**Product**
A battery-powered battle robot for children. It walks across the floor and reacts with light and sound when it is hit by our infrared toy pistol. Shield and blaster are included.

**Who it is for**
Children from about six, playing on smooth indoor floors. The robot must look like an armoured figure with legs that really move. It is a cheap product, so cost outranks finesse.

**Targets**
- 100,000 a year
- Height: 245 mm at most, to suit the window box
- Mass: 450 g at most, with cells, shield and blaster
- Walks forward at 35 mm/s or more on fresh cells, without falling over
- Registers hits from up to 35° above, below and to either side of straight ahead
- Arms are posed by hand and stay put with a 16 g accessory in the fist
- A child may hold the legs while it walks, or force an arm round, without harm to the toy

**Must fit**
- Three AA cells, 4.5 V in all, each up to 14.5 mm across and 50.5 mm long
- Our pistol's 38 kHz infrared signal
- Our accessory pegs, 5 mm across and 10 mm long

**Safety**
- Toy safety rules apply. Limbs, fins and accessories must withstand a 90 N pull.
- The battery door must need a tool, and its screw must stay with the door.
- A cell put in backwards must do no damage.

**Making it**
We are a plastics moulder of toys and assemble by hand at simple benches. Slides in moulds cost us time and upkeep, so use them only where nothing else works. Motors and electronic components are bought in.

**Design reasoning**

**What the floor asks of the legs**

At the limit of 450 g the robot weighs 4.4 N. If a foot carries half of that and drags with a friction of 0.6, each leg must push with about 1.3 N, one forward and one back. The harder loads come from the child, who holds the feet, twists the arms and pulls with up to 90 N.

**Shuffling instead of stepping**

A true step lifts one foot, so the weight must first move over the other. The legs stand 64 mm apart and the nearest tread edge is 24 mm from the middle. With the mass some 110 mm up, the body would have to lean about 12°, which needs a second mechanism. I keep both feet on the floor and slide them in turn.

Sliding alone only rocks the robot on the spot. Each sole therefore has two rollers, and a pawl stops the toe roller from turning backwards. One foot holds while the other rolls forward.

A rigid leg on a hip pivot would tip its sole by the full 7.8° swing and lift one axle by 47 × sin 7.8° = 6.4 mm. A main link and a guide link, both 71.15 mm long, form a parallelogram and keep the sole level. The visible thigh only follows: it turns on the boot at the knee and slides on the hip rod.

**One motor, 124.5:1**

Two motors would need matching to keep the feet in opposition. One crankshaft with two cranks half a turn apart does that by itself. Each crank pin, at a radius of 3 mm, drives a lever 22 mm above the hip.

The push of 1.3 N on a 71 mm leg is 0.09 N m at each hip. With one pin at its lowest, 19 mm from the hip, and the other at its highest, 25 mm from it, the crankshaft needs 0.09 × (3/19 + 3/25) = 0.025 N m. A size 130 motor giving 0.8 mN m at 9,000 rpm delivers 0.0008 × 124.5 × 0.88⁴ = 0.06 N m through four spur stages, so one motor is enough.

The crank turns at 72 rpm and each foot strokes 2 × 71.15 × 3/22 = 19.4 mm. The 13-tooth ratchet may give back one tooth, π × 12/13 = 2.9 mm, before it holds. That leaves 2 × 16.5 mm a turn, or 40 mm/s before play in the joints and slip on the floor.

**When a child holds the feet**

The output gear is loose on the crankshaft. A 12 N spring presses it into a dog with six ridges of 45°, at a mean radius of 4.15 mm. With a friction angle of 15° it starts to slip at 12 × 4.15 × tan 60° = 86 N mm, about 0.09 N m. As the ridges climb out they press the spring 0.7 mm further, to 15 N, which raises this to about 0.11 N m. The motor then gives 1.5 mN m and keeps turning.

Near the ends of the stroke the crank resists being driven back. Ribs in the torso therefore meet the lever at 8.4°, just past its swing, and take the load of a forced leg.

**Cells in the back**

Cells in the feet would compete with the rollers and need wires through moving legs. Lying across the back, three cells need only 43.5 mm of height, and the robot stays at 220 mm. Their 69 g sits 24 mm behind the middle and moves the balance back by 69 × 24/375 = 4.4 mm. On the robot's centre line, the support reaches 22 mm back.

A rib stands 0.7 mm over each positive contact. A cell's nub, at least 1 mm high, reaches past it, but the flat end of a reversed cell doesn't. A diode and a resettable fuse on the main board back this up.

**Arms that stay where they are put**

A level arm with its accessory asks for about 0.02 N m. A plain plastic journal would depend on a few hundredths of a millimetre and loosen with wear. I put a 10 × 1.5 mm O-ring in a groove and let the torso's 12.4 mm bore squeeze it from 1.5 to 1.2 mm. I estimate 0.1 N m of friction, still to be tested. The ring must stay dry, since grease would let the arm sink. There is no fixed stop in the shoulder, so a forced arm slips; only what the fist holds can get in its way.

**Eyes and hits**

The 38 kHz receiver looks through a 6 mm window in the eye mask, behind a smoked polycarbonate visor whose dye must pass infrared. The crest over the visor limits the view most, at a little over 40° upward. Two LEDs light an orange diffuser, whose 28 studs fill holes in the mask and make the dotted eyes.

**Materials and moulds**

At 100,000 a year nearly everything is injection moulded. The shells are ABS with walls of about 1.5 mm, split so that most moulds open in a straight line. Slides remain for the windows of the battery door's tabs and for the sole screw holes in the boots.

Gears, links, cranks and rollers are acetal, which runs well on steel. The last pinion's teeth carry up to 0.11 N m/9.5 mm = 12 N, about 30 MPa on a 2.5 mm face. Treads and fins are TPE, so they grip and bend. The crankshaft is cold-headed, which forms its collar, step and one square end, and the other end is trimmed to match; the squares set the cranks opposite each other. The two 4 mm rods are cut from steel wire.

Motor, speaker, switch, receiver, O-rings, clips, pins and screws are bought. All 32 screws are the same 2.3 × 8 mm size.

**Wires, assembly and service**

Eleven wires run inside the torso and up the fixed neck, and none crosses a moving joint. Each lead has its own kind of plug on the main board.

The drive is closed first, then cranks and rods are pressed in. Each leg goes on with its thigh open, so both links can be clipped to their rods. Drive, head and arms are laid in the rear torso half, and six screws close the chest.

Cells are changed through a door with one captive screw. Six screws open the torso for repair; the staked hip levers aren't meant to come apart.

**Check against the brief**

- **Height:** met, 220 mm.
- **Mass:** met on an estimate of 375 g, to be weighed.
- **Speed:** to be tested. The 40 mm/s with the ratchet's full loss leave little for play in the joints and slip. The soles clear the floor by only 1.4 mm, so carpet will stop it.
- **Balance:** to be tested in walking, with the arms in every pose.
- **Hits:** met with the arms lowered, over 40° at the tightest angle; a raised shield or blaster hides the receiver from part of its side. That misses the need, so the buyer must say whether it may stand or a second receiver is wanted. Range through the visor is to be tested.
- **Arm poses and forced arms:** to be tested.
- **Held legs:** to be tested. The clutch should slip at 0.09 to 0.11 N m, but near the ends of the stroke the cranks press harder on the levers for the same torque; that load must be worked out before release.
- **Cells, pegs, door and reversed cells:** met as drawn. Three 14.5 mm cells take 43.5 of the bay's 43.6 mm, and a 50.5 mm cell leaves 3.1 mm for its spring. The fist's socket is 10.2 mm deep and at least 5.04 mm wide; both close fits must be gauged on the first mouldings. The door needs a screwdriver, a washer keeps its screw, and the 0.7 mm ribs stop reversed cells.
- **90 N pull, legs:** missed. Pulled sideways at the sole, even a solid 6.2 × 5.2 mm acetal link would yield at 62 MPa × 28 mm³/68 mm = 25.5 N; the channel manages about 21 N. Pulled fore and aft there, the bowed guide link yields at about 18 N. The sideways pull would also bend the 4 mm rods at the hip, 97 mm above the sole: even shared by both, it comes to 90 N × 97 mm/12.6 mm³ = 690 MPa. The slim knee leaves no room between its lug and the guide link, so before release it must widen for stouter links, at some cost to the looks. The rods, levers and other parts that hold the links must be strengthened too, until all pass the 90 N pull, sideways and fore and aft. None of these changes is in the model yet: it still has the slim knee and the weaker links, rods and levers.
- **90 N pull, fins:** to be tested; 19 mm² of TPE at 7 MPa gives about 134 N.
- **90 N pull, arms:** missed. Pulled sideways at the hanging fist, the shoulder's journal reaches up to 90 N × 68 mm/85 mm³ = 72 MPa at its ring groove, well over the yield of ABS, so it must be thickened.
- **90 N pull, accessories:** to be tested. The shield's handle reaches about 40 MPa, close to the yield of ABS, so its bend must grow stouter first.
- **Slides:** kept to a few moulds.
- **Light and sound when hit:** not shown; the controller's response must be worked out and tried.
- **Other toy safety rules:** open until the finished toy is tested to them.
- **Cost:** not costed.

design.py (build123d, millimetres) builds the pieces and their assembly, and ends with product, the parts list, where each made piece names the folder of its shop programs. Its other words: bodies: what moves as one, the first standing still; joins: how the copies of a body hold; joints: a tree, each at 0 in the pose drawn; stops: copies that meet at the end of a range; loops: pins that close a linkage; couples: gears, screws, belts and cables; followers: pushed along until they touch; rolls: how it runs on the floor; cables: drawn only; order: each copy with the way it comes from, and how far; show: about six seconds of the product at work; along: threaded on before the wire is fixed; yearly: how many are made in a year; spec: the ratings, loads, sizes and flows of such a product; drives: what moves each axis; tools: tool points with their payload. Part 1 of 4:

FILE: design.py
"""Infrared battle toy robot: one motor walks both legs through parallel links, and the arms are posed by hand.

The robot faces -y and its left is +x. Half shells are drawn with their parting on the XZ plane;
gears, links and the gear case are drawn on XY, with Z across the robot.
"""
import functools
import math
from bisect import bisect
from itertools import accumulate

from build123d import *


FRONT, REAR = -1, 1  # the two sides of a parting
LEFT, RIGHT = 1, -1
WALL = 1.5
RIB = 1.1
DRAFT = 0.8  # degrees, bosses and ribs
PIN_DRAFT = 0.6  # bores, pegs and deep pockets
SHELL_DRAFT = 1.5
SHUT_DRAFT = 3.5  # edges of notches, along which the halves of a mould shut on each other
CORNER_R, ROOT_R = 0.7, 0.5  # inside corners between walls; roots of bosses and ribs
FAR = 60  # a length that reaches out of any shell
PLAY = 0.1
RELIEF = 0.7  # raised armour plates
SEAM_W, SEAM_DEPTH = 0.5, 0.35  # panel lines
TRIM = 1.3  # how far the coloured plates stand proud
PEG_D, PEG_HOLE = 2.6, 2.7  # glued pegs of the trim

# Screw joint for a 2.3 x 8 tapping screw: a boss with a spigot in one half, a well in the other
SCREW_D, SCREW_L, SCREW_HEAD_D, SCREW_HEAD_H = 2.3, 8, 4.4, 1.9
PILOT_D, CLEAR_D = 1.9, 2.5
BOSS_D, SPIGOT_D, SPIGOT_L = 4.6, 4.4, 1
WELL_D, WELL_BORE, SEAT = 7.1, 4.7, 2.6

# Sculpted bodies are rows of (z, from x, to x, depth in front, depth behind, fullness, keel, egg).
# In outlines, a corner marked ARC is the middle of an arc between its neighbours.
ARC = True

# Head
HEAD = ((164, -12, 12, 19.5, 10, 2.3), (165.7, -16, 16, 23.3, 15, 2.3), (169, -19.2, 19.2, 26, 20, 2.3), (174, -22.4, 22.4, 28, 24, 2.25),
        (181, -26, 26, 29, 27, 2.2), (188, -28.3, 28.3, 29.4, 28.4, 2.2), (194, -28.6, 28.6, 29.4, 28.4, 2.2), (200, -27.5, 27.5, 28.2, 26.9, 2.2),
        (205.5, -25, 25, 25.6, 24, 2.2), (210, -21.3, 21.3, 21.8, 20.2, 2.15), (214, -15.7, 15.7, 16, 14.8, 2.1), (216.4, -9.3, 9.3, 9.4, 8.8, 2), (217.4, -3, 3, 3, 2.8, 2))
CREST = {FRONT: ((0, 187), (31.2, 187), (30.8, 200, ARC), (28.6, 212.6), (14, 218.2, ARC), (0, 220)),  # depth, z
         REAR: ((0, 203), (27.4, 203), (18.3, 213.9, ARC), (4, 219.7), (0, 220))}
CREST_W, CREST_TAPER = 16.6, 3.6
BAND_W, BAND_TAPER, BAND_Z = 26.6, 2.5, {FRONT: 187, REAR: 208}
CHEEK_PARTING = ((33.8, 0, 190.8), (32.9, 0, 173.6), (24, 0, 166), (10, 0, 166), (10, 0, 190.8))
CHEEK = {FRONT: ((33.4, -10, 188.5), (32.4, -11.5, 174), (23.4, -12, 166.4), (20.2, -14.3, 167.6), (25.6, -16, 187), (25.8, -12, 190.4), (33.2, -8, 190.5)),
         REAR: ((33.4, 8.5, 187.5), (33.5, 7, 190.5), (32.7, 7, 177.5), (24, 3, 167.5), (23, 8.5, 190.4), (20, 6, 175))}
NECK_W, NECK_DEPTH, NECK_Z = 18, 7, (160.2, 166.5)  # square, so that the head cannot turn
NECK_FLANGE_W, NECK_FLANGE_DEPTH, NECK_FLANGE_H = 27, 4, 1.5
VISOR = ((0, 189.2), (6.6, 189.2), (7.3, 190.3), (11.3, 190.3), (12, 189.5), (24.2, 190.5), (21.8, 177.2), (11, 174.5, ARC), (0, 173.6))
VISOR_FLANGE = ((0, 192), (19, 192), (15.5, 174), (8, 172.6, ARC), (0, 172.2))
VISOR_SUNK, VISOR_BACK, VISOR_ENDS = 0.4, 2.9, 11.5
MASK = ((0, 191.5), (28, 191.5), (28, 176), (0, 171.8))
MASK_T, MASK_ENDS = 1.3, 68
DOT_D, STUD_PLAY = 1.1, 0.3  # the studs of the diffuser, and their room in the holes of the mask
DIFFUSER_Z, DIFFUSER_T, DIFFUSER_ENDS = (178.8, 189), 1.25, 54  # it spreads the light of the LEDs over its studs, which fill the dots
EYE_DOTS = ((4.4, 180.2), (6.6, 180.2), (5.5, 182), (7.7, 182), (6.6, 183.8), (8.8, 183.8), (11, 183.8), (13.2, 183.8), (9.9, 185.6), (12.1, 185.6),
            (12.1, 182), (14.3, 182), (15.4, 180.2), (16.5, 182))
SENSOR_D, SENSOR_Z, SENSOR_Y = 6, 182, -23.8
RECEIVER_W, RECEIVER_T, RECEIVER_SPAN, RECEIVER_LENS_R = 5, 2.8, (-2.8, 4.2), 2  # TSOP38238, with its leads at the top
LEAD_W, LEAD_T, LEAD_PITCH, LEAD_HOLE, LEAD_BEND, LEAD_TAIL = 0.5, 0.4, 2.54, 0.9, 1.5, 1
LEADS_Z = SENSOR_Z + RECEIVER_SPAN[1] + LEAD_BEND
HEAD_SCREWS = ((-19.5, 198), (19.5, 198))
HEAD_BOARD_W, HEAD_BOARD_H, HEAD_BOARD_Y, HEAD_BOARD_Z = 30, 24, -13.5, 187.5
HEAD_BOARD_HOLES = ((-10, 8.5), (10, 8.5))
BOARD_T, BOARD_HOLE = 1.6, 2.5
SPEAKER_D = 28  # outside diameter
SPEAKER_H = 5  # depth over all
SPEAKER_RIM = 2  # width of the gasket on the rim
SPEAKER_RIM_H = 0.6  # gasket thickness
SPEAKER_TRAY = 2.6  # basket depth, rim to floor
SPEAKER_FLOOR = 22  # diameter of the basket's floor
SPEAKER_CUP = 13.5  # magnet cup diameter
SPEAKER_VENT = 2.2  # vents in the floor
SPEAKER_OPEN = SPEAKER_D - 2 * SPEAKER_RIM
SPEAKER_Y, SPEAKER_Z = 20, 190  # in the back of the helmet
SOUND_HOLE_D, SOUND_RINGS = 2.3, ((4.5, 6), (9, 12))  # radius, count
FIN = ((-6.6, 191), (-8.8, 220), (-2.6, 220), (4.2, 191))  # y, z
FIN_SECTION = ((29, 198), (27.2, 206), (27.2, 219.9), (28.2, 219.8), (31.4, 216.6), (32.2, 190.9))  # x, z
FIN_ROOT_W, FIN_ROOT_X, FIN_PARTING = 8, (29, 31.4), 30
FIN_FOOT_W, FIN_FOOT_X, FIN_FOOT_Z = 10.6, 27, (184, 189)  # a block under the notch, more than twice its area

# Torso
TORSO = ((79, -7, 7, 6, 9, 3, 0.1), (81, -12, 12, 8.5, 14, 3.2, 0.1), (84, -16.2, 16.2, 10.3, 18, 3.5, 0.12), (89, -19.5, 19.5, 11.8, 21, 4, 0.15),
         (97, -20.2, 20.2, 12.3, 21.5, 4, 0.17), (105, -20.4, 20.4, 12.8, 20, 4, 0.2), (110, -21.5, 21.5, 14.2, 18.6, 4, 0.22), (114.5, -23.8, 23.8, 15.8, 17.4, 4, 0.25),
         (117.5, -27.8, 27.8, 17, 17, 4.2, 0.28), (121, -30, 30, 18.6, 17, 4.4, 0.3), (128, -31.7, 31.7, 22, 17, 4.6, 0.32), (132, -34.2, 34.2, 23.8, 17, 4.8, 0.33),
         (138, -39.4, 39.4, 25, 17, 5, 0.33), (146, -40.3, 40.3, 25.4, 17, 5, 0.33), (153, -40.3, 40.3, 23.8, 17, 5, 0.33), (158, -39.9, 39.9, 20, 16.8, 5, 0.3),
         (161.8, -38.7, 38.7, 15.5, 15.5, 5, 0.24), (163.7, -36.5, 36.5, 11, 13.5, 5, 0.2))
PEC = ((14.6, 144), (37.4, 155), (38, 141), (35, 135.4, ARC), (29.5, 133), (18, 131.6), (14.6, 133.4, ARC), (13, 137))
RIB_PLATE = ((14.6, 129.8), (31, 131.2), (28.6, 122.5), (23, 117.8, ARC), (16.5, 118.6), (14.3, 122))
COLLAR_PLATE = ((0, 154.8), (5.5, 154), (6.9, 150.5), (3.3, 141), (0, 141))
YOKE = ((17, 0, 162.8), (26, 0, 165.4), (35, 0, 165.6), (37.5, 0, 162.8))  # ridge on top of each shoulder
YOKE_EDGE = ((21, 9, 162.8), (27, 6, 164.7), (34, 6, 164.8), (35.5, 8.5, 162.8))
PIPE_AT, PIPE_D, PIPE_L = (31.3, 124), 4.4, {FRONT: 8.5, REAR: 11}
STUDS, STUD_D = ((16.3, 93.5, 12), (13.6, 86.8, 10.6)), 5.4  # x, z, depth
WAIST_Z = 105.4
BELLY_LINES = (((7.5, 106.3), (7.8, 114.6)), ((10.5, 112), (15.5, 117.3)), ((13.5, 106.3), (14.5, 112)), ((0.4, 113.6), (7.2, 114.4)))
CHEVRON = ((0, 140), (4.3, 140), (8, 150), (9.8, 150.4), (13.4, 155.4), (35.2, 159.2), (38, 156.3), (13.4, 144.6), (12, 142), (11, 137), (9.1, 131.8), (0, 131.6))
CHEVRON_PEGS = ((-20, 152.2), (20, 152.2), (0, 135.8))
CRESCENT = ((-6.8, 123.8), (0, 121, ARC), (6.8, 123.8), (13, 121.3), (0, 115.6, ARC), (-13, 121.3))
CRESCENT_PEGS = ((-6, 120), (6, 120))
GROIN = ((16, -6, 101.4), (5.8, -6, 77.4), (15, -11.3, 101), (6, -13.4, 100.9), (4.6, -16.2, 95), (3.6, -13.6, 80), (5.3, -10.5, 77.7))
GROIN_SLOT = ((0, 88), (1.8, 88), (2.4, 80.5), (0, 80.5))
GROIN_PEGS = ((0, 95), (0, 90.5))
TORSO_ROOT_R = {FRONT: ROOT_R, REAR: 0.4}  # the wells and ribs of the rear half stand close together
TORSO_SCREWS = ((-20, 158.7), (20, 158.7), (-21, 123), (21, 123), (-6.5, 84.3), (6.5, 84.3))

# Battery bay for three AA cells (IEC LR6: 14.5 x 50.5 at most)
CELL_D, CELL_L, CELL_PITCH, NUB_D, NUB_H = 14.3, 50.3, 14.5, 5.1, 1.2
BAY_L, BAY_W, BAY_Z, BAY_FLOOR, BAY_MOUTH = 54.2, 43.6, 139.9, 17.2, 32
BAY_WALL, BAY_DRAFT, BAY_CHAMFER = 1.2, 0.6, 1.2
VOLTS = 4.5
CELL_Y = BAY_FLOOR + CELL_PITCH / 2
DOOR_TAB_W, DOOR_TAB_T, DOOR_TAB_X, HOOD_H = 8, 1.1, 11, 2.5
DOOR_SCREW_Z, DOOR_PILOT_TO = 113, 18
RETAINER_D, RETAINER_T = 5, 0.3  # a washer that grips the thread keeps the screw in the door
CONTACT_T, CONTACT_H, CONTACT_EDGE, CONTACT_BEND = 0.3, 11.5, 3.5, 0.6
POLE_RIB_PROUD, POLE_RIB_GAP = 0.7, 0.2  # over the face of each positive contact, and from its edge; the nub of an IEC LR6 cell is 1 high at least
COIL_D, COIL_WIRE, COIL_FREE, COIL_TURNS = 5, 0.4, 7.4, 3  # 2.6 to 3.7 N on cells from 49.2 to 50.5 long
COIL_L = BAY_L - 2 * CONTACT_T - CELL_L
CELL_ROWS = (1, LEFT), (0, RIGHT), (-1, LEFT)  # height in the bay, and the side of the positive pole
FOOT_W, FOOT_L, FOOT_HOLE_AT, FOOT_HOLE = 4.4, 6.5, 4.3, 2
STAKE_D, STAKE_HEAD_D, STAKE_HEAD_H = 1.9, 3.2, 0.8  # pegs that are melted over the contacts' feet and the switch's ears
LUG_W, LUG_L, LUG_HOLE = 2.6, 5, 1
SWITCH_SIZE, SWITCH_LEVER, SWITCH_TRAVEL, SWITCH_PITCH = (12.7, 6.9, 6), (4, 3, 5), 4, 4.7
SWITCH_EARS, SWITCH_EAR_T, SWITCH_HOLE_X, SWITCH_HOLE = 21.6, 0.4, 8.7, 2.2
SWITCH_Y, SWITCH_Z = 17.2, 104  # its face, in the small of the back

# Gear train, module 0.5: 10:32 three times and 10:38, in all 124.5:1
MODULE, PINION_TEETH, WHEEL_TEETH, OUTPUT_TEETH, SHIFT, BACKLASH = 0.5, 10, 32, 38, 0.3, 0.08
STAGE = MODULE * (PINION_TEETH + WHEEL_TEETH) / 2
LAST_STAGE = MODULE * (PINION_TEETH + OUTPUT_TEETH) / 2
TRAIN_ANGLES = (132, 36, 90, 188)  # from each axis to the next, crankshaft to motor
WHEEL_W, COMPOUND_L, LAYER, FIRST_LAYER = 2, 5.4, 2.5, -7.5
PINION_L, PINION_TIP_D, OUTPUT_X, OUTPUT_W = 4.4, 6, 0.4, 2.5  # the motor's pinion is topped, so that it passes the bore for the motor's nose
PIN_D, PIN_L, PIN_X, RUN_BORE, GEAR_BORE = 2, 16, -9.4, 2.15, 2.1
GATE_RING, GATE_D, DIMPLE_D, DIMPLE_DEPTH = 4.5, 0.8, 2.6, 0.3  # each wheel is filled through three pin gates, sunk in its back
PINION_GATE_R = 1.6  # the pinion through one, between its bore and its teeth
MOTOR_D, MOTOR_FLATS, MOTOR_L, MOTOR_CAP, MOTOR_TABS = 20.1, 15.1, 25, 5, 3  # size 130
MOTOR_BOSS_D, MOTOR_BOSS_H, MOTOR_SHAFT_L, MOTOR_TAB_AT, MOTOR_X = 6.1, 1.6, 9, 6.6, 1.4
NOSE_BORE, NOSE_SLEEVE_D, PINION_ROOM, CAN_PLAY = 6.15, 9.2, 6.6, 0.02  # a sleeve of the lid holds the motor's nose, and the cup the rear of its can
SHAFT_D, SHAFT_BORE, SHAFT_L, PRESS, LEAD_IN = 3, 3.2, 25.4, 0.08, 0.3
SHAFT_STEP_D, SHAFT_SQUARE, SQUARE_R = 4, 2.2, 0.2  # the step sets the dog, and with it the spring's length; the squares set the cranks opposite each other
DOG_D, DOG_T, DOG_HUB_D, DOG_TEETH, DOG_TOOTH_H = 11, 1.8, 5.6, 6, 0.7  # slipping clutch, about 0.09 N m
COLLAR_D, COLLAR_L = 6.4, 1.2
SPRING_D, SPRING_WIRE, SPRING_FREE, SPRING_COILS = 5.8, 0.7, 9.6, 4
CASE_IN, CASE_WALL = 8, 1.4  # half the width inside
CASE_OUT, CASE_EDGE_R = CASE_IN + CASE_WALL, 1.2  # the radius leaves the wall whole round the seats of the rods
CASE = ((15, 112), (15, 154), (12.5, 157), (-12, 157), (-16.6, 152), (-16.6, 138.5), (-18, 136.5), (-18, 132.5), (-16, 128), (-8, 111),
        (-3, 106), (-3, 93.5), (11, 88.4), (18.6, 88.4), (18.6, 95.5), (8.6, 100.8), (8.6, 108))  # y, z
CASE_SCREWS = ((11.8, 153.3), (-15.2, 134.5), (3.6, 104.9))
CRADLE_X, CUP_FROM, CRADLE_SIDES = 6, 3.3, {FRONT: (4, 9), REAR: (0, 2)}  # the sloping sides of the case that ribs of the torso bear on
MAIN_BOARD_W, MAIN_BOARD_H, MAIN_BOARD_X, MAIN_BOARD_AT = 28, 23, -14.5, (-0.5, 142.5)
MAIN_BOARD_HOLES = ((-10.5, 8), (10.5, -8))
WIRE_PITCH, WIRE_D = 3.6, 0.9  # solder holes, 28 AWG wire
PH, ZH, PICOBLADE = (2, 8), (1.5, 6), (1.25, 6)  # JST PH, JST ZH and Molex PicoBlade: pitch, and height with the plug in
# Middle on the main board, ways and series: no plug fits another's socket
SOCKETS = {"supply": ((-2.5, -7.6), 2, *PH), "motor": ((-9.4, 1.2), 2, *ZH), "speaker": ((-3.2, 0.4), 2, *PICOBLADE), "head": ((4.6, 1.2), 4, *ZH)}
FORK_AT, FORK_GAP, FORK_H = (13.5, 14.6, 121.5), 1, 3  # forks hold the switch wires away from the cranks
HEAD_WIRES_AT, LEDS_AT = (0, 6.5), ((-10, -5), (10, -5))

# Walking linkage
HIP_Y, HIP_Z, CRANK_Z, KNEE_Z, ANKLE_Z, LEG_X = 3, 98, 120, 65, 27, 32
CRANK_R, CRANK_ANGLE = 3, 33
CRANK_D, CRANK_X, CRANK_T, CRANK_PIN_D, CRANK_PIN_ROOT, CRANK_VENT = 11, 9.7, 3.9, 4, 0.25, 1.2
LINK_L, LINK_X, LINK_T, LINK_FLANGE = 71.15, 27.7, 2.5, 2.4  # the main link is a channel, open toward the pelvis
LINK_WIDTHS = (0, 9.6), (14, 9.2), (30, 6.2), (40, 6.2), (52, 7.4), (LINK_L, 7.4)  # below the hip, width: it is waisted at the knee
LINK_DEPTHS = (0, 6.4), (19, 6.4), (27, 5.2), (48, 5.2), (LINK_L, 3.4)  # below the hip, depth
GUIDE_OFFSET = (12, -6)  # second pivot of the parallelogram, from hip and from ankle
GUIDE_BOW, GUIDE_W, GUIDE_T = ((-12.5, -24), (-12.5, -37)), 4.6, 2.5  # it bows forward through the knee
GUIDE_HUB_D, GUIDE_HUB_L, GUIDE_FUNNEL = 6.8, 2.9, 0.6
HUB_D, HUB_FLATS, HUB_WAIST, EYE_D, EYE_BORE, EYE_L = 10, 7.8, 22, 8, 4.75, 11
HUB_HEAD_D, HUB_HEAD_H = 10, 0.8  # melted over the lever, whose eye is shut in the pelvis
LEVER_X, LEVER_T, LEVER_HUB_L, LEVER_EYE_D, LEVER_W, LEVER_ROOT_W = 13.9, 2.4, 3.9, 13.6, 9.6, 12.4
HIP_STOP, STOP_X, STOP_Z = 8.4, (14.6, 16.1), (120.5, 125)  # ribs of the torso meet each lever just past its swing, so that a forced leg doesn't load the crank
ROD_D, HIP_ROD_L, GUIDE_ROD_L, ROD_CHAMFER, ROD_SEAT, ROD_BITE, ROD_PLAY = 4, 68, 70, 0.3, 3, 0.04, 0.2
CLIP_D, CLIP_T, CLIP_GROOVE_D, CLIP_GROOVE_W = 7, 0.6, 3.2, 0.65  # DIN 6799 clips keep the links on their rods
HIP_CLIP_X, GUIDE_CLIP_X = LINK_X + LINK_T + PLAY, LEG_X + GUIDE_HUB_L / 2 + PLAY
PELVIS_NOTCH = ((-2.4, 103.7), (0, 103.9), (8.4, 103.4), (8.4, 94.9), (17.4, 94.35), (17.4, 89.65), (0, 88.6), (-2.4, 88.8))  # y, z; its edges lean 3 degrees and more from the parting

# Legs: x of these rows runs from toe to heel, measured from the knee; in front of the parting lies the robot's left
THIGH = ((63, -17, 11, 11.8, 11.8, 2.5, 0, 0.22), (71, -17.3, 12, 12, 12.6, 2.5, 0, 0.26), (78, -16.9, 14, 10.8, 14, 2.6, 0, 0.18), (83, -15.5, 16, 9, 13.4, 2.8, 0, 0.05),
         (89, -12.8, 18.6, 7.3, 11, 3.4), (95, -9.8, 20.3, 5.8, 10.8, 4), (101, -7.3, 18, 4.5, 10.7, 4), (104.5, -4.6, 12.8, 3.4, 10.4, 3.6), (106.2, -0.5, 7.5, 2.4, 9.6, 3))
THIGH_SKIRT = ((-30, 68), (0, 68), (0, 64), (5, 64), (7, 66.8), (30, 66.8), (30, 50), (-30, 50))
THIGH_WINDOW = ((-5.6, 98.6), (0, 104.2, ARC), (5.6, 98.6), (16.3, 99.2), (16.3, 91), (12, 85.8), (2.5, 84.6), (-3, 84.6), (-5.6, 87))
THIGH_SCREW = (-11, 80)
THIGH_RIBS, THIGH_RIB = (83, 86, 89, 92), (-5, 8, 1.5)  # heights; from, to, width
FLOAT_Z, FLOAT_PROUD = (94.5, 102), 0.8  # slot in which the hip rod slides
KEEPER = (-7, 7, 81.6, 82.8)  # a rib behind the main link keeps the thigh from moving outward
KNEE_EAR = ((0, 9.7), (10.5, 9.5), (16.8, 7))  # depth, radius
KNEE_EAR_FROM, KNEE_PIN_D, KNEE_BORE, KNEE_HEAD_D, KNEE_HEAD_T, KNEE_WELL_D = 9.9, 4, 4.1, 10.6, 1.5, 4.4
KNEE_LUG, KNEE_LUG_D, KNEE_ROOT, SCALLOP_D = (7.5, 9.6), 9, 2.4, 20.4
KNEE_PIN_L, KNEE_DIMPLE = KNEE_EAR[-1][0] - KNEE_LUG[0] + 0.2, (2.2, 0.8)  # the gate is sunk in a dimple of its tip, so wide and deep
BOOT = ((11, -41.6, 28.6, 24.6, 24.6, 2.5), (15, -40.6, 28.6, 24.4, 24.4, 2.5), (19.5, -36.6, 28.5, 24, 24, 2.5, 0, 0.04), (23, -30.3, 28.3, 23.4, 23.4, 2.45, 0, 0.08),
        (26.3, -22.5, 27.9, 22.8, 22.8, 2.4, 0, 0.12), (29.5, -18.6, 27.2, 22.3, 22.3, 2.4, 0, 0.14), (36, -18.7, 24.8, 21.5, 21.5, 2.4, 0, 0.16), (48, -19.9, 18.6, 19.8, 19.8, 2.4, 0, 0.16),
        (56, -20.9, 13.8, 17, 17, 2.5, 0, 0.14), (62, -21.6, 12, 14.8, 14.8, 2.5, 0, 0.1), (74, -22, 11, 13.2, 13.2, 2.5, 0, 0.08))
BOOT_TOP = ((-30, 73), (-17.8, 73), (-13.3, 63.8), (0, 63.8), (0, 57.5), (30, 57.5), (30, 85), (-30, 85))
BOOT_LINES = (((-4, 49.5), (19, 49.5)), ((-4, 41), (23, 41)), ((-9.5, 57), (-4.5, 50.2)), ((-4.8, 48.7), (-6.5, 32)))
INSTEP_RIBS = (((-29.5, 21), (-27.5, 20), (-22.5, 29), (-26.5, 29)), ((-23.5, 23.6), (-21.5, 22.6), (-19.6, 28.6), (-21.5, 30)))
CAP_AT, CAP_D, CAP_FACE_D, CAP_SEAT, CAP_RIM, CAP_FACE, CAP_PEG_DROP = (4.2, 23.4), 22, 16, 20.4, 23.4, 26.5, 6.5
CAP_FLAT = 10.4  # from the middle to a flat at the bottom of the skirt, which takes the gate inside the recess of the boot
INSTEP_W = 19
CAP_EMBLEM = ((0, 5), (4, -2.8), (-4, -2.8))
SHIN_PLATE = ((0, 67.8), (4.4, 67.8), (8.4, 58.6), (5.6, 52.6), (3.8, 36), (0, 36))
SHIN_PEGS = (42, 56)

# Feet
RIM = ((4.4, -43, 33, 26.9, 26.9, 2.5), (11, -42.8, 32, 26.5, 26.5, 2.5), (24, -42.5, 29.8, 25.8, 25.8, 2.5))
RIM_SIDE = ((-50, 11), (-12, 11), (-9.5, 20), (-6, 22), (14, 22), (18, 20.5), (40, 17), (40, 30), (-50, 30))  # y, z of what is cut away
NICK_DEPTH = 0.12  # shallow enough to strip from the mould
RIM_NICKS = (((-12.5, 10), (-9, 5.4)), ((-9, 10), (-5.5, 5.4)))
SOLE = ((1.4, -37, 27.5, 22, 22, 2.5), (2.7, -40, 30.3, 24.4, 24.4, 2.5), (4.4, -42, 32, 26, 26, 2.5))
DECK_Z, DECK_T = 11, 1.4
GATE_GROOVE_W, GATE_GROOVE_GAP = 4, 0.7  # inside the heel of the rim, for what is left of the gates of the boot
SOLE_SCREWS, SHELF_W, SHELF_H = ((-16, -11.5), (16, -11.5)), 4.2, 7
ROLLER_YS, ROLLER_D, ROLLER_L, ROLLER_HUB_D, TREAD_L = (-28, 19), 12, 16, 7.8, 12
TREAD_GRIP = 0.25
RATCHET_TEETH, RATCHET_TIP, RATCHET_ROOT, RATCHET_FACE = 13, 5.2, 4.1, 63
RATCHET_HOOK = 3  # the teeth lean over by this angle, so that the load draws the pawl in
AXLE_L, AXLE_Z, PAWL_BEHIND = 24, 6, 9
PAWL = ((-6.95, 3.65), (-5.6, 5.15), (-7, 5.8), (-10, 5.8), (-10, 7.4), (-4, 6.4), (1.5, 1.5), (-2, 0.5), (-4.5, 3.3))  # from its pivot; the nose weighs it down
PAWL_HUB_D, PAWL_T, PAWL_LIFT = 4.6, 2.9, 14
ROOF_Z = AXLE_Z + max(z * math.cos(math.radians(PAWL_LIFT)) - y * math.sin(math.radians(PAWL_LIFT)) for y, z in PAWL)  # a roof on the deck stops the pawl far short of dead centre
ROOF_T, ROOF_SLOPE = 1.2, 2.5

# Arms, drawn for the left side and hanging
SHOULDER_Z, RIGHT_ARM_RAISED = 152, 51  # the shoulders have no stop: they slip at about 0.1 N m, so that forcing an arm breaks nothing
SHOULDER = ((135.5, 42.8, 47.5, 7.4, 7, 3), (138, 41.2, 51.5, 10.6, 10.5, 3.4), (144, 41, 57, 12.2, 13, 3.6), (157, 41, 56, 12.2, 13.5, 3.6),
            (164.3, 41.3, 52.5, 9.8, 11.5, 3.4), (167.2, 43, 50, 6.8, 8, 3), (168.5, 45.5, 48.8, 3.5, 4, 2.6))
PAULDRON = ((143.6, 52, 59.6, 9.5, 9.5, 3), (145.8, 49.5, 62.2, 12.6, 13.8, 3), (149.5, 48.5, 63, 13.6, 15.4, 3), (157, 47.6, 61, 13.4, 15.8, 3),
            (165, 47, 57, 10.8, 13.5, 2.8), (171, 46.7, 52.8, 7.6, 9.8, 2.6), (174.2, 46.7, 50.4, 5, 6.6, 2.4), (175.4, 47.2, 49, 2.3, 3, 2.2))
PAULDRON_BADGE = ((50.8, 166), (54.6, 158), (53.2, 151.3), (50.2, 158))
SHOULDER_LINES = (((43.6, 141), (44.2, 163)),)  # the edge of the inner plate
BICEP_AT, BICEP_TILT = (52.8, 146.5), 24
BICEP = ((0, 7.8), (5.8, 8.7), (6.8, 8.7), (7.4, 7.4), (16, 7.4))  # length, radius
ARM_SCREW, ARM_WEBS = (50, 155), {FRONT: 65, REAR: 60}  # its place, and the angle of the first web round it
PIVOT_D, PIVOT_BORE, PIVOT_SEAT, THRUST_X, THRUST_D = 12, 6, 36.4, 40.45, 15
FLANGE_D, FLANGE_X, SEAT_BORE = 15, (33.6, 36.2), 12.4
O_RING_D, O_RING_CORD, O_RING_X, O_RING_GROOVE_W = 10, 1.5, 38.2, 2.1  # an O-ring of NBR 70 in the journal's groove is squeezed 20% by the torso's bore; it is fitted clean and dry, as its friction holds the arm
SEAT_FLARE = 6.8, 25  # half width and angle of the bore's mouth at the parting, which is wider than the free ring
ELBOW_X, ELBOW_Z, ELBOW_BEND = 62, 122, 24
TONGUE = ((54, 131.7), (61.3, 135), (66.3, 123.8), (66.3, 116), (57.5, 116), (57.5, 123.9))
TONGUE_DEPTH, KEY_D, KEY_L, BICEP_FLOOR = 4.4, 6.4, 18, 3  # a cross pin keeps the tongue in the forearm
SADDLE_XS, SADDLE_Z, SADDLE_T = (59, 63), {FRONT: (-7, 4.6), REAR: (-3.4, 8.2)}, 1.4  # ribs that clamp the tongue and fix the bend
FOREARM = ((-37.5, 74, 81, 7.5, 6, 2.4), (-33.5, 65, 83.4, 12.3, 10.2, 2.5), (-28, 55, 84.4, 14.2, 12.6, 2.5), (-20.5, 52.5, 84.8, 14.2, 14.2, 2.4), (-12, 50.7, 82.3, 13.2, 14, 2.3),
           (-3, 50, 78, 12.1, 12, 2.2), (4, 50.6, 73.5, 11.2, 8.6, 2.2), (9.5, 52, 68, 10.6, 4.4, 2.2), (15, 54.5, 65, 10.2, 3, 2.2))  # from the elbow
FIST = ((-52.6, 57, 70.5, 11.5, 4.5, 3.5), (-51.2, 54.8, 73.3, 15, 7, 4), (-47, 53.6, 75.8, 17, 8.8, 4), (-39.5, 53.6, 77.4, 17, 9.6, 4), (-31.5, 56, 77.6, 12.6, 9.6, 3.6), (-25, 60, 75, 9, 8, 3))
FINGER_LINES = (((66, -47.6), (76, -47.6)), ((66.5, -52), (66.5, -48.4)), ((61, -52), (61, -48.8)), ((71.5, -51.5), (71.5, -48.4)))
FOREARM_LINES = (((56, -23), (79, -30)), ((64, 7), (65.5, -1)), ((70, -9.5), (79, -13)))  # wrist band and armour joints
THUMB_AT, THUMB_D = (71, -42.5), 7
SPIKE_PARTING = ((68.6, 0, 13.8), (70.6, 0, 14.2), (78, 0, 5), (83.6, 0, -9.5), (77, 0, -9.5), (69.5, 0, 3))
SPIKE_EDGE = ((69.8, 1.8, 13), (74.8, 5, 2.5), (80.6, 5.5, -9), (76, 7, -9), (70, 5.5, 2.5))
FOREARM_SCREWS = ((67, -12), (69, -29))
GRIP_AT, GRIP_D, GRIP_BORE, GRIP_FLATS, GRIP_L, GRIP_MOUTH = (61.5, -43.5), 5, 5.25, 4.4, 10, 17.6  # socket for 5 x 10 accessory pegs
GRIP_GROOVE_AT, GRIP_GROOVE_D, GRIP_GROOVE_W, GRIP_CORD = 7.6, 3.5, 1.3, 1  # an O-ring on the peg is squeezed 20% in the socket
GRIP_VENT = 1.6  # lets the air out of the socket

# Shield: x across, z up, crown at the origin
SHIELD = ((0, 57.3), (6.8, 57), (7.8, 53.7), (17, 47), (18.7, 49), (29, 35.7, ARC), (32.3, 22), (32, 3.5), (27.8, -2.5), (25.5, -17, ARC), (21, -32), (19.8, -32.4), (11, -44.5, ARC), (3.5, -50.4), (0, -51.2))
SHIELD_FACE = ((0, 60), (40, 60), (40, -2), (27.5, -2.3), (22.8, -7.6), (14, -29.5, ARC), (0, -44.3))
SHIELD_CREST = ((0, 59), (9, 59), (9, 54), (16.8, 48), (18, 24), (14.3, 27.6), (12.6, 40.7), (3.3, 49.1), (1.6, 46.2), (0, 46.2))
SHIELD_BOSS = ((0, 45), (10.8, 35), (11.8, 4), (0, -8.5))
SHIELD_PANEL = ((0, 38.4), (6.3, 32.3), (6.6, 6.5), (0, -1.3))
SHIELD_KEYSTONE = ((0, 59), (5.6, 59), (5.6, 55), (1.4, 47), (0, 47))
SHIELD_RING_AT, SHIELD_RING_D = (10.2, -20), 6
SHIELD_STUD_AT, SHIELD_STUD_D = (5.5, -31), 3
SHIELD_LINES = (((1.5, -19), (8, -9.5)), ((10.5, -7), (18, 3)), ((10, -11.5), (14, -10.5)))
SHIELD_ACROSS_R, SHIELD_ALONG_R, SHIELD_T, SHIELD_YAW = 55, 280, 2.2, 27
SHIELD_RANGE, BLASTER_RANGE, LIFT_CLEAR = (-93, 62), (-180, 180), 75  # the shield turns until it meets the fist, the blaster all round; both lift off
ASIDE = {LEFT: 180, RIGHT: -85}  # how blaster and shield are turned to give their arm its whole swing
SHIELD_ARM_RANGE = (-74, 257)  # the shield meets the boot at both ends; without it this arm turns all round, like the left
SHIELD_SOCKET, SHIELD_REACH, HANDLE_RISE, HANDLE_NECK = (-4, 25), 19, 5.5, 5
HANDLE_SHORT = 0.6  # the handle's gated end stands clear of the floor of the shield's socket

# Blaster: x from its tail to the muzzle
BLASTER_BARREL = ((0, 6), (0.6, 6.7), (3.6, 6.7), (3.9, 6.2), (4.8, 6.2), (5.1, 6.7), (14, 6.7), (60, 6.7), (62, 8), (86, 8), (86.3, 7.5), (87.2, 7.5), (87.5, 8.2),
                  (92, 8.2), (93, 6.4), (110.5, 6.4), (111, 5), (114, 5))  # length, radius
BLASTER_PARTING = ((11.5, 0, 7), (11.5, 0, -7), (20, 0, 11), (16, 0, -9.8), (70, 0, 11), (66, 0, -9.8), (72, 0, 8.6), (70, 0, -7))
BLASTER_SIDE = ((12, 5, 5.5), (12, 5, -5.5), (21, 4.5, 10.8), (16.5, 5, -9.6), (69, 4.5, 10.8), (65, 5, -9.6), (20, 10.5, 5), (19, 10.5, -4), (66, 10.5, 5), (62, 10.5, -4))
BLASTER_RAIL = ((36, 9), (40, 12.3), (66, 12.3), (70, 10.3), (70, 9))
BLASTER_SIGHT = ((25, 9), (28, 14.6), (37, 14.6), (39.5, 9))
BLASTER_PRONG = ((68, 8.6), (79, 6.4), (68, 3.5))
BLASTER_POD = ((37.5, 0), (41, 4.6), (56, 4.6), (59.5, 0), (56, -4.6), (41, -4.6))
BLASTER_OVAL = ((43.5, 2.3), (53.5, 2.3), (55.8, 0, ARC), (53.5, -2.3), (43.5, -2.3), (41.2, 0, ARC))
BLASTER_VENT = ((97, -2), (107, -2))
BLASTER_FLUTES, BLASTER_FLUTE_DEPTH = (((76, 1.2), (84.5, 1.2)), ((78, -3), (84.5, -3))), 7
BLASTER_NOTCHES, BLASTER_NOTCH_W, BLASTER_NOTCH_Z = (80.5, 83.5), 1.3, 7.2  # across the top of the barrel
BLASTER_EYE = ((27.6, 11), (28.8, 13.3), (31.6, 11))  # a hollow in each side of the sight
BLASTER_POD_DEPTH, BLASTER_PINS = 12.8, ((24, 0), (82, 0))
BLASTER_GRIP_X, BLASTER_RAKE, BLASTER_REACH, BLASTER_SWIVEL = 42, 19, 32.5, 3
TIP = ((0, 2.6), (1.4, 4, ARC), (4, 4.6), (7.5, 4.7), (12, 3.6, ARC), (14.5, 0))  # length, radius
TIP_STEM, TIP_FLANGE_D, TIP_WEB = 3.4, 6.4, 3  # a square stem keeps it from turning


# ---------------------------------------------------------------- forms


def slope(degrees):
    return math.tan(math.radians(degrees))


def polar(r, degrees, origin=(0, 0)):
    return origin[0] + r * math.cos(math.radians(degrees)), origin[1] + r * math.sin(math.radians(degrees))


def flipped(points):
    return [(-p[0], *p[1:]) for p in points]


def whole(half):
    """A symmetric outline from its half, which begins and ends on x = 0."""
    back = flipped(half[-2:0:-1])
    if len(half[-2]) > 2 and abs(half[-2][1] - half[-1][1]) < 2:  # a shallow arc runs on through the middle
        return [*half[:-2], (*half[-1], ARC), *back[1:]]
    return [*half, *back]


def oblong(x0, x1, z0, z1):
    return (x0, z0), (x1, z0), (x1, z1), (x0, z1)


def stroke(a, b, width=SEAM_W):
    """The outline of a line from a to b."""
    dx, dz = polar(width / 2, math.degrees(math.atan2(b[1] - a[1], b[0] - a[0])) + 90)
    return (a[0] + dx, a[1] + dz), (a[0] - dx, a[1] - dz), (b[0] - dx, b[1] - dz), (b[0] + dx, b[1] + dz)


def grown(outline, by):
    """The outline with each side moved outward."""
    points = [Vector(*p[:2]) for p in outline]
    sense = math.copysign(1, sum(a.cross(b).Z for a, b in zip(points, points[1:] + points[:1])))
    out = []
    for k, p in enumerate(points):
        a, b = (p - points[k - 1]).normalized(), (points[(k + 1) % len(points)] - p).normalized()
        moved = p + Vector(a.Y + b.Y, -a.X - b.X) * (sense * by / (1 + a.dot(b)))
        out.append((moved.X, moved.Y, *outline[k][2:]))
    return out


def contour(outline, plane=Plane.XY):
    """A closed wire of lines and arcs."""
    points, edges = [plane.from_local_coords(p[:2]) for p in outline], []
    for k, corner in enumerate(outline):
        after = (k + 1) % len(outline)
        if len(corner) > 2:
            edges.append(Edge.make_three_point_arc(points[k - 1], points[k], points[after]))
        elif len(outline[after]) == 2:
            edges.append(Edge.make_line(points[k], points[after]))
    return Wire(edges)


def slab(outline, start, end, draft=0, plane=None):
    """A prism that leans in by draft from start to end: along Y on an outline in XZ, or along the normal of the plane given."""
    first, last = (plane.offset(v) if plane else Plane.XZ.offset(-v) for v in (start, end))
    if not draft:
        return Solid.extrude(Face(contour(outline, first)), last.origin - first.origin)
    return Solid.make_loft([contour(outline, first), contour(grown(outline, -abs(end - start) * slope(draft)), last)], ruled=True)


def post(at, start, end, d, draft=0, plane=None):
    """A round bar that leans in by draft, laid as slab lays its prism."""
    first, last = ((plane.offset(v) if plane else Plane.XZ.offset(-v)).from_local_coords(at) for v in (start, end))
    base, long = Plane(first, z_dir=last - first), abs(end - start)
    return Solid.make_cone(d / 2, d / 2 - long * slope(draft), long, base) if draft else Solid.make_cylinder(d / 2, long, base)


def eased(block, way, radius=CORNER_R, sides=False):
    """The block with the edges of its end that looks that way rounded; with sides, all but those of its other end."""
    faces = block.faces().sort_by(Axis((0, 0, 0), way))
    return block.fillet(radius, block.edges() - faces[0].edges() if sides else faces[-1].edges())


def rooted(room, fittings, radius=ROOT_R):
    """The room of a half shell less these bosses and ribs, which run into its wall with a radius."""
    rest = room.cut(*fittings)
    roots = [edge for edge in new_edges(room, *fittings, combined=rest) if abs(edge.center().Y) > WALL]
    return rest.fillet(radius, [edge for edge in roots if not (edge.is_closed and edge.length < math.pi * CLEAR_D)])  # all but the floors of pilot holes


def gem(points, inset=0):
    """A faceted half block on the parting. With inset: the room in it, which runs past the parting."""
    with BuildPart() as block:
        ConvexPolyhedron(points)
    if not inset:
        return block.part.solid()
    box = block.part.bounding_box()
    room = Solid.make_box(box.size.X, box.size.Y + 2, box.size.Z, Plane(box.min - Vector(0, 1, 0)))
    for face in block.part.faces():
        if abs(face.center().Y) > 1e-6:
            room = room.split(Plane(face.center() - face.normal_at() * inset, z_dir=face.normal_at()), Keep.BOTTOM)
    return room


def spindle(profile, origin, angle, side=0):
    """A body turned from (length, radius) about an axis in the parting, at an angle from +x; side keeps one half."""
    along = Vector(*polar(1, angle)).rotate(Axis.X, 90)
    plane = Plane((origin[0], 0, origin[1]), x_dir=along, z_dir=(0, -1, 0))
    ends = [(p[0] + way * p[1] * slope(4), 0) for p, way in ((profile[-1], 1), (profile[0], -1)) if p[1]]
    face = Face(contour([*profile, *ends], plane))
    return Solid.revolve(face, 180 if side else 360, Axis(plane.origin, along * (-side or 1)))


def flowing(rows, count):
    """Rows at even steps, on curves that pass through the given ones and never overshoot them."""
    steps = [math.hypot(b[0] - a[0], max(abs(v - u) for u, v in zip(a[1:5], b[1:5]))) for a, b in zip(rows, rows[1:])]
    rates = [[(v - u) / h for u, v in zip(a, b)] for a, b, h in zip(rows, rows[1:], steps)]
    slopes = [rates[0], *([2 * p * q / (p + q) if p * q > 0 else 0 for p, q in zip(a, b)] for a, b in zip(rates, rates[1:])), rates[-1]]
    run, out = [0, *accumulate(steps)], []
    for i in range(count):
        k = min(bisect(run, s := run[-1] * i / (count - 1)), len(steps)) - 1
        t, h = (s - run[k]) / steps[k], steps[k]
        out.append([(1 + 2 * t) * (1 - t) ** 2 * a + t * (1 - t) ** 2 * h * p + t * t * (3 - 2 * t) * b + t * t * (t - 1) * h * q
                    for a, b, p, q in zip(rows[k], rows[k + 1], slopes[k], slopes[k + 1])])
    return out


def inner_rows(rows, inset, open_ends):
    """The rows of the surface that lies inset inside these: a ball of that radius is rolled along each profile."""
    heights = [r[0] for r in rows]

    def row_at(z):
        k = min(max(bisect(heights, z), 1), len(rows) - 1)
        t = min(max((z - heights[k - 1]) / (heights[k] - heights[k - 1]), 0), 1)
        return [a + (b - a) * t for a, b in zip(rows[k - 1], rows[k])]

    low, high = heights[0] + (-1 if "bottom" in open_ends else inset), heights[-1] - (-1 if "top" in open_ends else inset)
    pick, out = (min if inset > 0 else max), []
    for z in (low + (h - heights[0]) * (high - low) / (heights[-1] - heights[0]) for h in heights):
        ball = [(row_at(z + dz), dr) for dr, dz in (polar(inset, a) for a in range(-90, 91, 6))]
        x0, x1, front, rear = (way * pick(way * r[i] - dr for r, dr in ball) for i, way in ((1, -1), (2, 1), (3, 1), (4, 1)))
        if x1 - x0 > 1.5 and min(front, rear) > 0.5:
            out.append([z, x0, x1, front, rear, *row_at(z)[5:]])
    return out

def section(row, side, past, lean, tilt):
    """One row as a wire. It leans in from the parting by lean and rises by tilt, which is the draft."""
    z, x0, x1, front, rear, full, keel, egg = row
    middle, half, edges = (x0 + x1) / 2, (x1 - x0) / 2, []
    for way in [side] if side else [FRONT, REAR]:
        deep = (front if way == FRONT else rear) + past

        def point(degrees):
            c, s = polar(1, degrees)
            c, s = (v / (abs(c) ** full + abs(s) ** full) ** (1 / full) for v in (c, s))
            y = deep * s * (1 - keel * (way == FRONT) * abs(c) ** 1.3) * (1 + egg * c) - past
            return Vector(middle + (half - min(lean * deep, half / 2) * s) * c, way * y, z + tilt * y)

        points = [point(k * 180 / 14) for k in range(15)]
        ways = [(point(0.1) - points[0]) * (1800 / 14), (points[-1] - point(179.9)) * (1800 / 14)]
        edges.append(Edge.make_spline(points, ways, parameters=list(range(15)), scale=False))
    return Wire([*edges, Edge.make_line(points[-1], points[0])] if side else edges)


@functools.cache
def skin(rows, side, inset=0, open_ends=""):
    """The smooth body through the rows, on one side of the parting or (side 0) on both. With inset it is smaller all round, and runs past the parting and past its open ends."""
    fine = flowing([(*r, 0, 0)[:8] for r in rows], 120)
    count = min(max(2 * len(rows), 8), 30)
    rows = flowing(inner_rows(fine, inset, open_ends) if inset else fine, count)
    wires = []
    for k, row in enumerate(rows):
        a, b = rows[max(k - 1, 0)], rows[min(k + 1, count - 1)]
        steep = min(math.hypot(1, max(abs(b[1] - a[1]), abs(b[2] - a[2])) / (b[0] - a[0])), 3)
        t = k / (count - 1)
        tilt = slope(DRAFT) * ((1 - t) * ("bottom" not in open_ends) - t * ("top" not in open_ends))
        wires.append(section(row, side, 0.5 * bool(inset and side), slope(SHELL_DRAFT) * steep * bool(side), tilt * bool(side)))
    return Solid.make_loft(wires)


def plates(outlines, rows, side, height=RELIEF, draft=1, open_ends=""):
    """Armour plates that stand proud of a body."""
    with BuildPart() as raised:
        add([slab(outline, 0, side * 32, draft) for outline in outlines])
        add(skin(rows, side, -height, open_ends), mode=Mode.INTERSECT)
    return raised.part


def seams(lines, rows, side, open_ends=""):
    """Cutters for panel lines in a body."""
    with BuildPart() as cutters:
        add([slab(stroke(*line), -side, side * 32, -PIN_DRAFT) for line in lines])
        add(skin(rows, side, SEAM_DEPTH, open_ends), mode=Mode.SUBTRACT)
    return cutters.part


def tube(at, start, end, d, bore, draft=DRAFT):
    """A boss that thickens from start toward the wall at end."""
    return post(at, start, end, d, -draft).cut(post(at, start, end, bore, min(draft, PIN_DRAFT)))


def bearing(at, start, waist, end, d):
    """A bore along Z that two tapered pins form, which meet at its waist."""
    return [post(at, waist, to, d, -PIN_DRAFT, Plane.XY) for to in (start, end)]


def peg_profile(mouth, grooved=True):
    """An accessory peg that enters its socket at mouth."""

    def flank(depth):
        return mouth + depth, GRIP_D / 2 - depth * slope(PIN_DRAFT)

    a, b = GRIP_GROOVE_AT - GRIP_GROOVE_W / 2, GRIP_GROOVE_AT + GRIP_GROOVE_W / 2
    groove = [flank(a - PLAY / 2), (mouth + a, GRIP_GROOVE_D / 2), (mouth + b, GRIP_GROOVE_D / 2), flank(b + PLAY / 2)]
    return flank(0), *groove * grooved, flank(GRIP_L - 0.6), (mouth + GRIP_L, flank(GRIP_L)[1] - 0.5)


def bosses(places, side, holder):
    """What a screw joint takes from the room of a half shell: cored bosses in the holder, solid posts in the other half."""
    if side == holder:
        return [tube(at, -side * 2, side * 32, BOSS_D, PILOT_D) for at in places]
    return [post(at, -side * 2, side * 32, WELL_D, -DRAFT) for at in places]


def spigots(places, holder):
    return [tube(at, 0, -holder * SPIGOT_L, SPIGOT_D, PILOT_D, 0) for at in places]


def wells(places, side):
    """The socket, clearance hole and well of each screw."""
    steps = ((-1, SPIGOT_L, BOSS_D, 0), (SPIGOT_L, SEAT, CLEAR_D, 0), (SEAT, 36, WELL_BORE, -DRAFT))
    return [post(at, side * a, side * b, d, draft) for at in places for a, b, d, draft in steps]


def mirrored(piece, plane=Plane.YZ):
    with BuildPart() as other:
        add(piece)
        mirror(about=plane, mode=Mode.REPLACE)
    return other.part


# ---------------------------------------------------------------- head


def crest(side, inset):
    profile = [(side * p[0], *p[1:]) for p in grown(CREST[side], -inset)]
    profile[0], profile[-1] = ((-side * inset, p[1]) for p in (profile[0], profile[-1]))
    half = CREST_W / 2 - inset
    plan = (-half, -side * 2), (half, -side * 2), (half - 34 * slope(CREST_TAPER), side * 32), (34 * slope(CREST_TAPER) - half, side * 32)
    with BuildPart() as ridge:
        add(slab(profile, -CREST_W, CREST_W, plane=Plane.YZ))
        add(slab(plan, HEAD[0][0], HEAD[-1][0] + 5, plane=Plane.XY), mode=Mode.INTERSECT)
        if inset:
            fillet([edge for edge in ridge.edges() if abs(edge.center().X) > WALL and side * edge.center().Y > 0], CORNER_R)
    return ridge.part


def head_form(side, inset=0, fittings=()):
    """Dome, crest, cheek guards and neck; their room is less the fittings that stand on the dome."""
    cheek = [*CHEEK_PARTING, *CHEEK[side]]
    neck = slab(oblong(inset - NECK_W / 2, NECK_W / 2 - inset, NECK_Z[0] - inset, NECK_Z[1] + inset), -side * inset, side * (NECK_DEPTH - inset), DRAFT)
    with BuildPart() as form:
        add(rooted(skin(HEAD, side, inset), fittings) if fittings else skin(HEAD, side, inset))
        add([crest(side, inset) - fittings, gem(cheek, inset), gem(flipped(cheek), inset), eased(neck, (0, side, 0)) if inset else neck])
    return form.part


def fin_notches():
    notch = oblong(FIN_ROOT_X[0] - PLAY, FIN_ROOT_X[1] + PLAY, FIN_FOOT_Z[1] - 1.5, FIN[0][1] + 0.5)
    return [slab(outline, -FIN_ROOT_W / 2 - PLAY, FIN_ROOT_W / 2 + PLAY) for outline in (notch, flipped(notch))]


def helmet_half(side, fittings):
    room = head_form(side, WALL, [*bosses(HEAD_SCREWS, side, FRONT), *fittings])
    with BuildPart() as half:
        add(head_form(side))
        add(plates([oblong(-BAND_W / 2, BAND_W / 2, BAND_Z[side], HEAD[-1][0] + 5)], HEAD, side, draft=BAND_TAPER))
        add(slab(oblong(-NECK_FLANGE_W / 2, NECK_FLANGE_W / 2, NECK_Z[0] + PLAY, NECK_Z[0] + PLAY + NECK_FLANGE_H), 0, side * NECK_FLANGE_DEPTH, DRAFT))
        add(room, mode=Mode.SUBTRACT)
        add(fin_notches(), mode=Mode.SUBTRACT)
    return half.part


def make_helmet_front():
    board_posts = [tube((x, HEAD_BOARD_Z + z), HEAD_BOARD_Y, -32, BOSS_D, PILOT_D) for x, z in HEAD_BOARD_HOLES]
    with BuildPart() as helmet:
        add(helmet_half(FRONT, board_posts))
        add(slab(whole(VISOR), -NECK_DEPTH, -FAR, PIN_DRAFT), mode=Mode.SUBTRACT)
        add(spigots(HEAD_SCREWS, FRONT))
    return helmet.part


def make_helmet_rear():
    at = 0, SPEAKER_Z
    ring = post(at, SPEAKER_Y - 2, 32, SPEAKER_D + 2.6, -2).cut(post(at, SPEAKER_Y, SPEAKER_Y - 2, SPEAKER_D + 2 * PLAY, -2), post(at, SPEAKER_Y, 32, SPEAKER_OPEN + 1, 2))
    with BuildPart() as helmet:
        add(helmet_half(REAR, [ring]))
        add(wells(HEAD_SCREWS, REAR), mode=Mode.SUBTRACT)
        add([post(polar(radius, 15 + 360 * k / count, at), SPEAKER_Y, 32, SOUND_HOLE_D, -1) for radius, count in SOUND_RINGS for k in range(count)], mode=Mode.SUBTRACT)
    return helmet.part


def make_visor():
    with BuildPart() as flange:
        add(slab(whole(VISOR_FLANGE), 0, -FAR))
        add(skin(HEAD, FRONT, WALL + PLAY), mode=Mode.INTERSECT)
    with BuildPart() as visor:
        add(slab(grown(whole(VISOR), -PLAY - (VISOR_ENDS - NECK_DEPTH) * slope(PIN_DRAFT)), -VISOR_ENDS, -FAR, PIN_DRAFT))
        add(skin(HEAD, FRONT, VISOR_SUNK), mode=Mode.INTERSECT)
        add(flange.part)
        add(skin(HEAD, FRONT, VISOR_BACK), mode=Mode.SUBTRACT)
    return visor.part


def face_sector(ends):
    """What lies within that angle of straight ahead, so that a curved plate ends square to its curve."""
    return slab([(0, -1), *(polar(FAR, way * ends - 90, (0, -1)) for way in (-1, 0, 1))], HEAD[0][0], HEAD[-1][0], plane=Plane.XY)


def make_eye_mask():
    with BuildPart() as mask:
        add(slab(whole(MASK), 0, -FAR))
        add(face_sector(MASK_ENDS), mode=Mode.INTERSECT)
        add(skin(HEAD, FRONT, VISOR_BACK + PLAY), mode=Mode.INTERSECT)
        add(skin(HEAD, FRONT, VISOR_BACK + PLAY + MASK_T), mode=Mode.SUBTRACT)
        with BuildSketch(Plane.XZ):
            with Locations(*EYE_DOTS, *flipped(EYE_DOTS)):
                Circle((DOT_D + STUD_PLAY) / 2)
            with Locations((0, SENSOR_Z)):
                Circle(SENSOR_D / 2)
        extrude(amount=FAR, mode=Mode.SUBTRACT)
    return mask.part


def make_eye_diffuser():
    back = VISOR_BACK + 2 * PLAY + MASK_T
    with BuildPart() as ahead:
        add(slab(oblong(-FAR, FAR, DIFFUSER_Z[0] - 1, DIFFUSER_Z[1] + 1), -2, -FAR))
        add(skin(HEAD, FRONT, back), mode=Mode.SUBTRACT)
        add([post(at, 0, -FAR, DOT_D) for at in (*EYE_DOTS, *flipped(EYE_DOTS))], mode=Mode.SUBTRACT)
    with BuildPart() as diffuser:
        add(slab(oblong(-FAR, FAR, *DIFFUSER_Z), 0, -FAR))
        add(face_sector(DIFFUSER_ENDS), mode=Mode.INTERSECT)
        add(skin(HEAD, FRONT, VISOR_BACK + 2 * PLAY), mode=Mode.INTERSECT)
        add(skin(HEAD, FRONT, back + DIFFUSER_T), mode=Mode.SUBTRACT)
        add(ahead.part, mode=Mode.SUBTRACT)
        with BuildSketch(Plane.XZ):
            with Locations((0, SENSOR_Z + sum(RECEIVER_SPAN) / 2)):
                RectangleRounded(RECEIVER_W + 0.8, RECEIVER_SPAN[1] - RECEIVER_SPAN[0] + 0.8, 0.5)
        extrude(amount=FAR, mode=Mode.SUBTRACT)
    return diffuser.part


def make_left_fin():
    (low, high), (inner, outer), base = FIN_FOOT_Z, FIN_ROOT_X, FIN[0][1]
    root = (FIN_ROOT_W / 2, base), (FIN_ROOT_W / 2, high), (FIN_FOOT_W / 2, high), (FIN_FOOT_W / 2, low)
    outline = [*FIN, *root, *flipped(root[::-1])]
    section = [*FIN_SECTION, (outer, FIN_SECTION[-1][1]), (outer, low - 1), (FIN_FOOT_X, low - 1), (FIN_FOOT_X, high - PLAY), (inner, high - PLAY)]
    with BuildPart() as fin:
        add([slab(outline, FIN_PARTING, FIN_PARTING + way * 4, DRAFT, Plane.YZ) for way in (-1, 1)])
        add(slab(section, -FAR, FAR), mode=Mode.INTERSECT)
    return fin.part


def make_right_fin():
    return mirrored(make_left_fin())


# ---------------------------------------------------------------- torso


def bay_outline(wall=0, corner=0):
    x, z = BAY_L / 2 + wall, BAY_W / 2 + wall
    side = [(x - corner, -z), (x, corner - z), (x, z - corner), (x - corner, z)] if corner else [(x, -z), (x, z)]
    return [(way * a, BAY_Z + way * b) for way in (1, -1) for a, b in side]


def torso_form(side, inset=0):
    with BuildPart() as form:
        add(skin(TORSO, side, inset))
        if side == REAR and inset:  # the room behind the gear case reaches the floor of the bay
            add(eased(slab(bay_outline(BAY_WALL + 0.4 - inset), BAY_FLOOR - inset, -0.5, -BAY_DRAFT), (0, side, 0), ROOT_R))
        elif side == REAR:
            add(slab(bay_outline(BAY_WALL + 0.2, BAY_CHAMFER), BAY_MOUTH, 0, -BAY_DRAFT))
            fillet([edge for edge in form.edges(Select.NEW) if edge.center().Y > WALL and edge.center().Z < BAY_Z], CORNER_R)
    return form.part


def torso_notches(side):
    """Openings on the parting for the neck, the shoulder pivots and the hips."""
    corner = NECK_W / 2 - NECK_DEPTH * slope(DRAFT) + PLAY  # the notch holds the neck by its corners
    neck = slab(oblong(-corner, corner, NECK_Z[0], NECK_Z[1] + 2), side * (NECK_DEPTH + PLAY), -side, -SHUT_DRAFT)
    shoulders = [post((0, SHOULDER_Z), way * FLANGE_X[0], way * FAR, SEAT_BORE, plane=Plane.YZ) for way in (LEFT, RIGHT)]
    mouth, angle = SEAT_FLARE
    flare = [(side * y, SHOULDER_Z + up * (mouth - y * slope(angle))) for y, up in ((-1, 1), (3.5, 1), (3.5, -1), (-1, -1))]
    shoulders += [slab(flare, way * FLANGE_X[0], way * FAR, plane=Plane.YZ) for way in (LEFT, RIGHT)]
    hips = [slab(PELVIS_NOTCH, way * (LEVER_X - 2), way * LEG_X, plane=Plane.YZ) for way in (LEFT, RIGHT)]
    return [neck, *shoulders, *hips]


def torso_fittings(side):
    """Seats of the shoulders, stops for the hip levers, and ribs that hold the gear case."""
    seat = oblong(PIVOT_SEAT, PIVOT_SEAT + 5.5, SHOULDER_Z - FLANGE_D / 2 - 0.8, SHOULDER_Z + FLANGE_D / 2 + 0.8)
    fittings = [slab(outline, -side, side * 14, -DRAFT) for outline in (seat, flipped(seat))]
    for way in (LEFT, RIGHT):
        for a, b in ((CASE[k - 1], CASE[k]) for k in CRADLE_SIDES[side]):
            profile = [(y + side * PLAY, z) for y, z in (a, b, (side * 30, b[1]), (side * 30, a[1]))]
            heights = [z for _, z in profile]
            rib = slab(oblong(way * CRADLE_X - RIB / 2, way * CRADLE_X + RIB / 2, min(heights) + 0.3, max(heights) - 0.3), side * 7, side * 28, -DRAFT)
            fittings.append(rib & slab(profile, -FAR, FAR, plane=Plane.YZ))
        fittings.append(slab(oblong(way * (CASE_OUT + 0.15), way * (CASE_OUT + 0.15 + RIB), 124.5, 129.5), side * 12, side * 28, -DRAFT))
        edge = [polar(LEVER_W / 2, 90 - side * (90 + HIP_STOP), polar(r, 90 - side * HIP_STOP, (HIP_Y, HIP_Z))) for r in (CRANK_Z - HIP_Z - 3, CRANK_Z - HIP_Z + 10)]
        rib = slab(oblong(way * STOP_X[0], way * STOP_X[1], *STOP_Z), 0, side * 28, -PIN_DRAFT)
        fittings.append(rib & slab([*edge, *((side * 30, z) for _, z in edge[::-1])], -FAR, FAR, plane=Plane.YZ))
    return fittings


def torso_half(side, details, fittings):
    ridge = [*YOKE, *((x, side * y, z) for x, y, z in YOKE_EDGE)]
    with BuildPart() as room:
        add(rooted(torso_form(side, WALL), [*bosses(TORSO_SCREWS[2:], side, FRONT), *torso_fittings(side)], TORSO_ROOT_R[side]))
        add([*bosses(TORSO_SCREWS[:2], side, FRONT), *fittings], mode=Mode.SUBTRACT)
    lines = [((-25, WAIST_Z), (25, WAIST_Z))] + ([*BELLY_LINES, *map(flipped, BELLY_LINES)] if side == FRONT else [])
    with BuildPart() as half:
        add(torso_form(side))
        add(seams(lines, TORSO, side), mode=Mode.SUBTRACT)
        add([gem(ridge), gem(flipped(ridge)), *(post(at, 0, side * PIPE_L[side], PIPE_D, 1.5) for at in (PIPE_AT, *flipped([PIPE_AT])))])
        for detail in details:
            add(detail)
        add(room.part, mode=Mode.SUBTRACT)
        add(torso_notches(side), mode=Mode.SUBTRACT)
    return half.part


def make_torso_front():
    armour = plates([PEC, flipped(PEC), RIB_PLATE, flipped(RIB_PLATE), whole(COLLAR_PLATE)], TORSO, FRONT)
    webs = [slab(oblong(x - WALL / 2, x + WALL / 2, z + BOSS_D / 2 - 0.5, NECK_Z[1]), 1, -32, -PIN_DRAFT) for x, z in TORSO_SCREWS[:2]]  # tie the upper bosses to the shoulders
    studs = [post((x, z), -3, -deep, STUD_D, 3) for x, z, deep in (*STUDS, *flipped(STUDS))]
    with BuildPart() as torso:
        add(torso_half(FRONT, [armour, studs], webs))
        add([post((x, z), -1, WALL - deep, STUD_D - 2.6, DRAFT) for x, z, deep in (*STUDS, *flipped(STUDS))], mode=Mode.SUBTRACT)
        add(spigots(TORSO_SCREWS, FRONT))
        with BuildSketch(Plane.XZ):  # holes for the pegs of the trim
            with Locations(*CHEVRON_PEGS, *CRESCENT_PEGS, *GROIN_PEGS):
                Circle(PEG_HOLE / 2)
        extrude(amount=FAR, mode=Mode.SUBTRACT)
    return torso.part
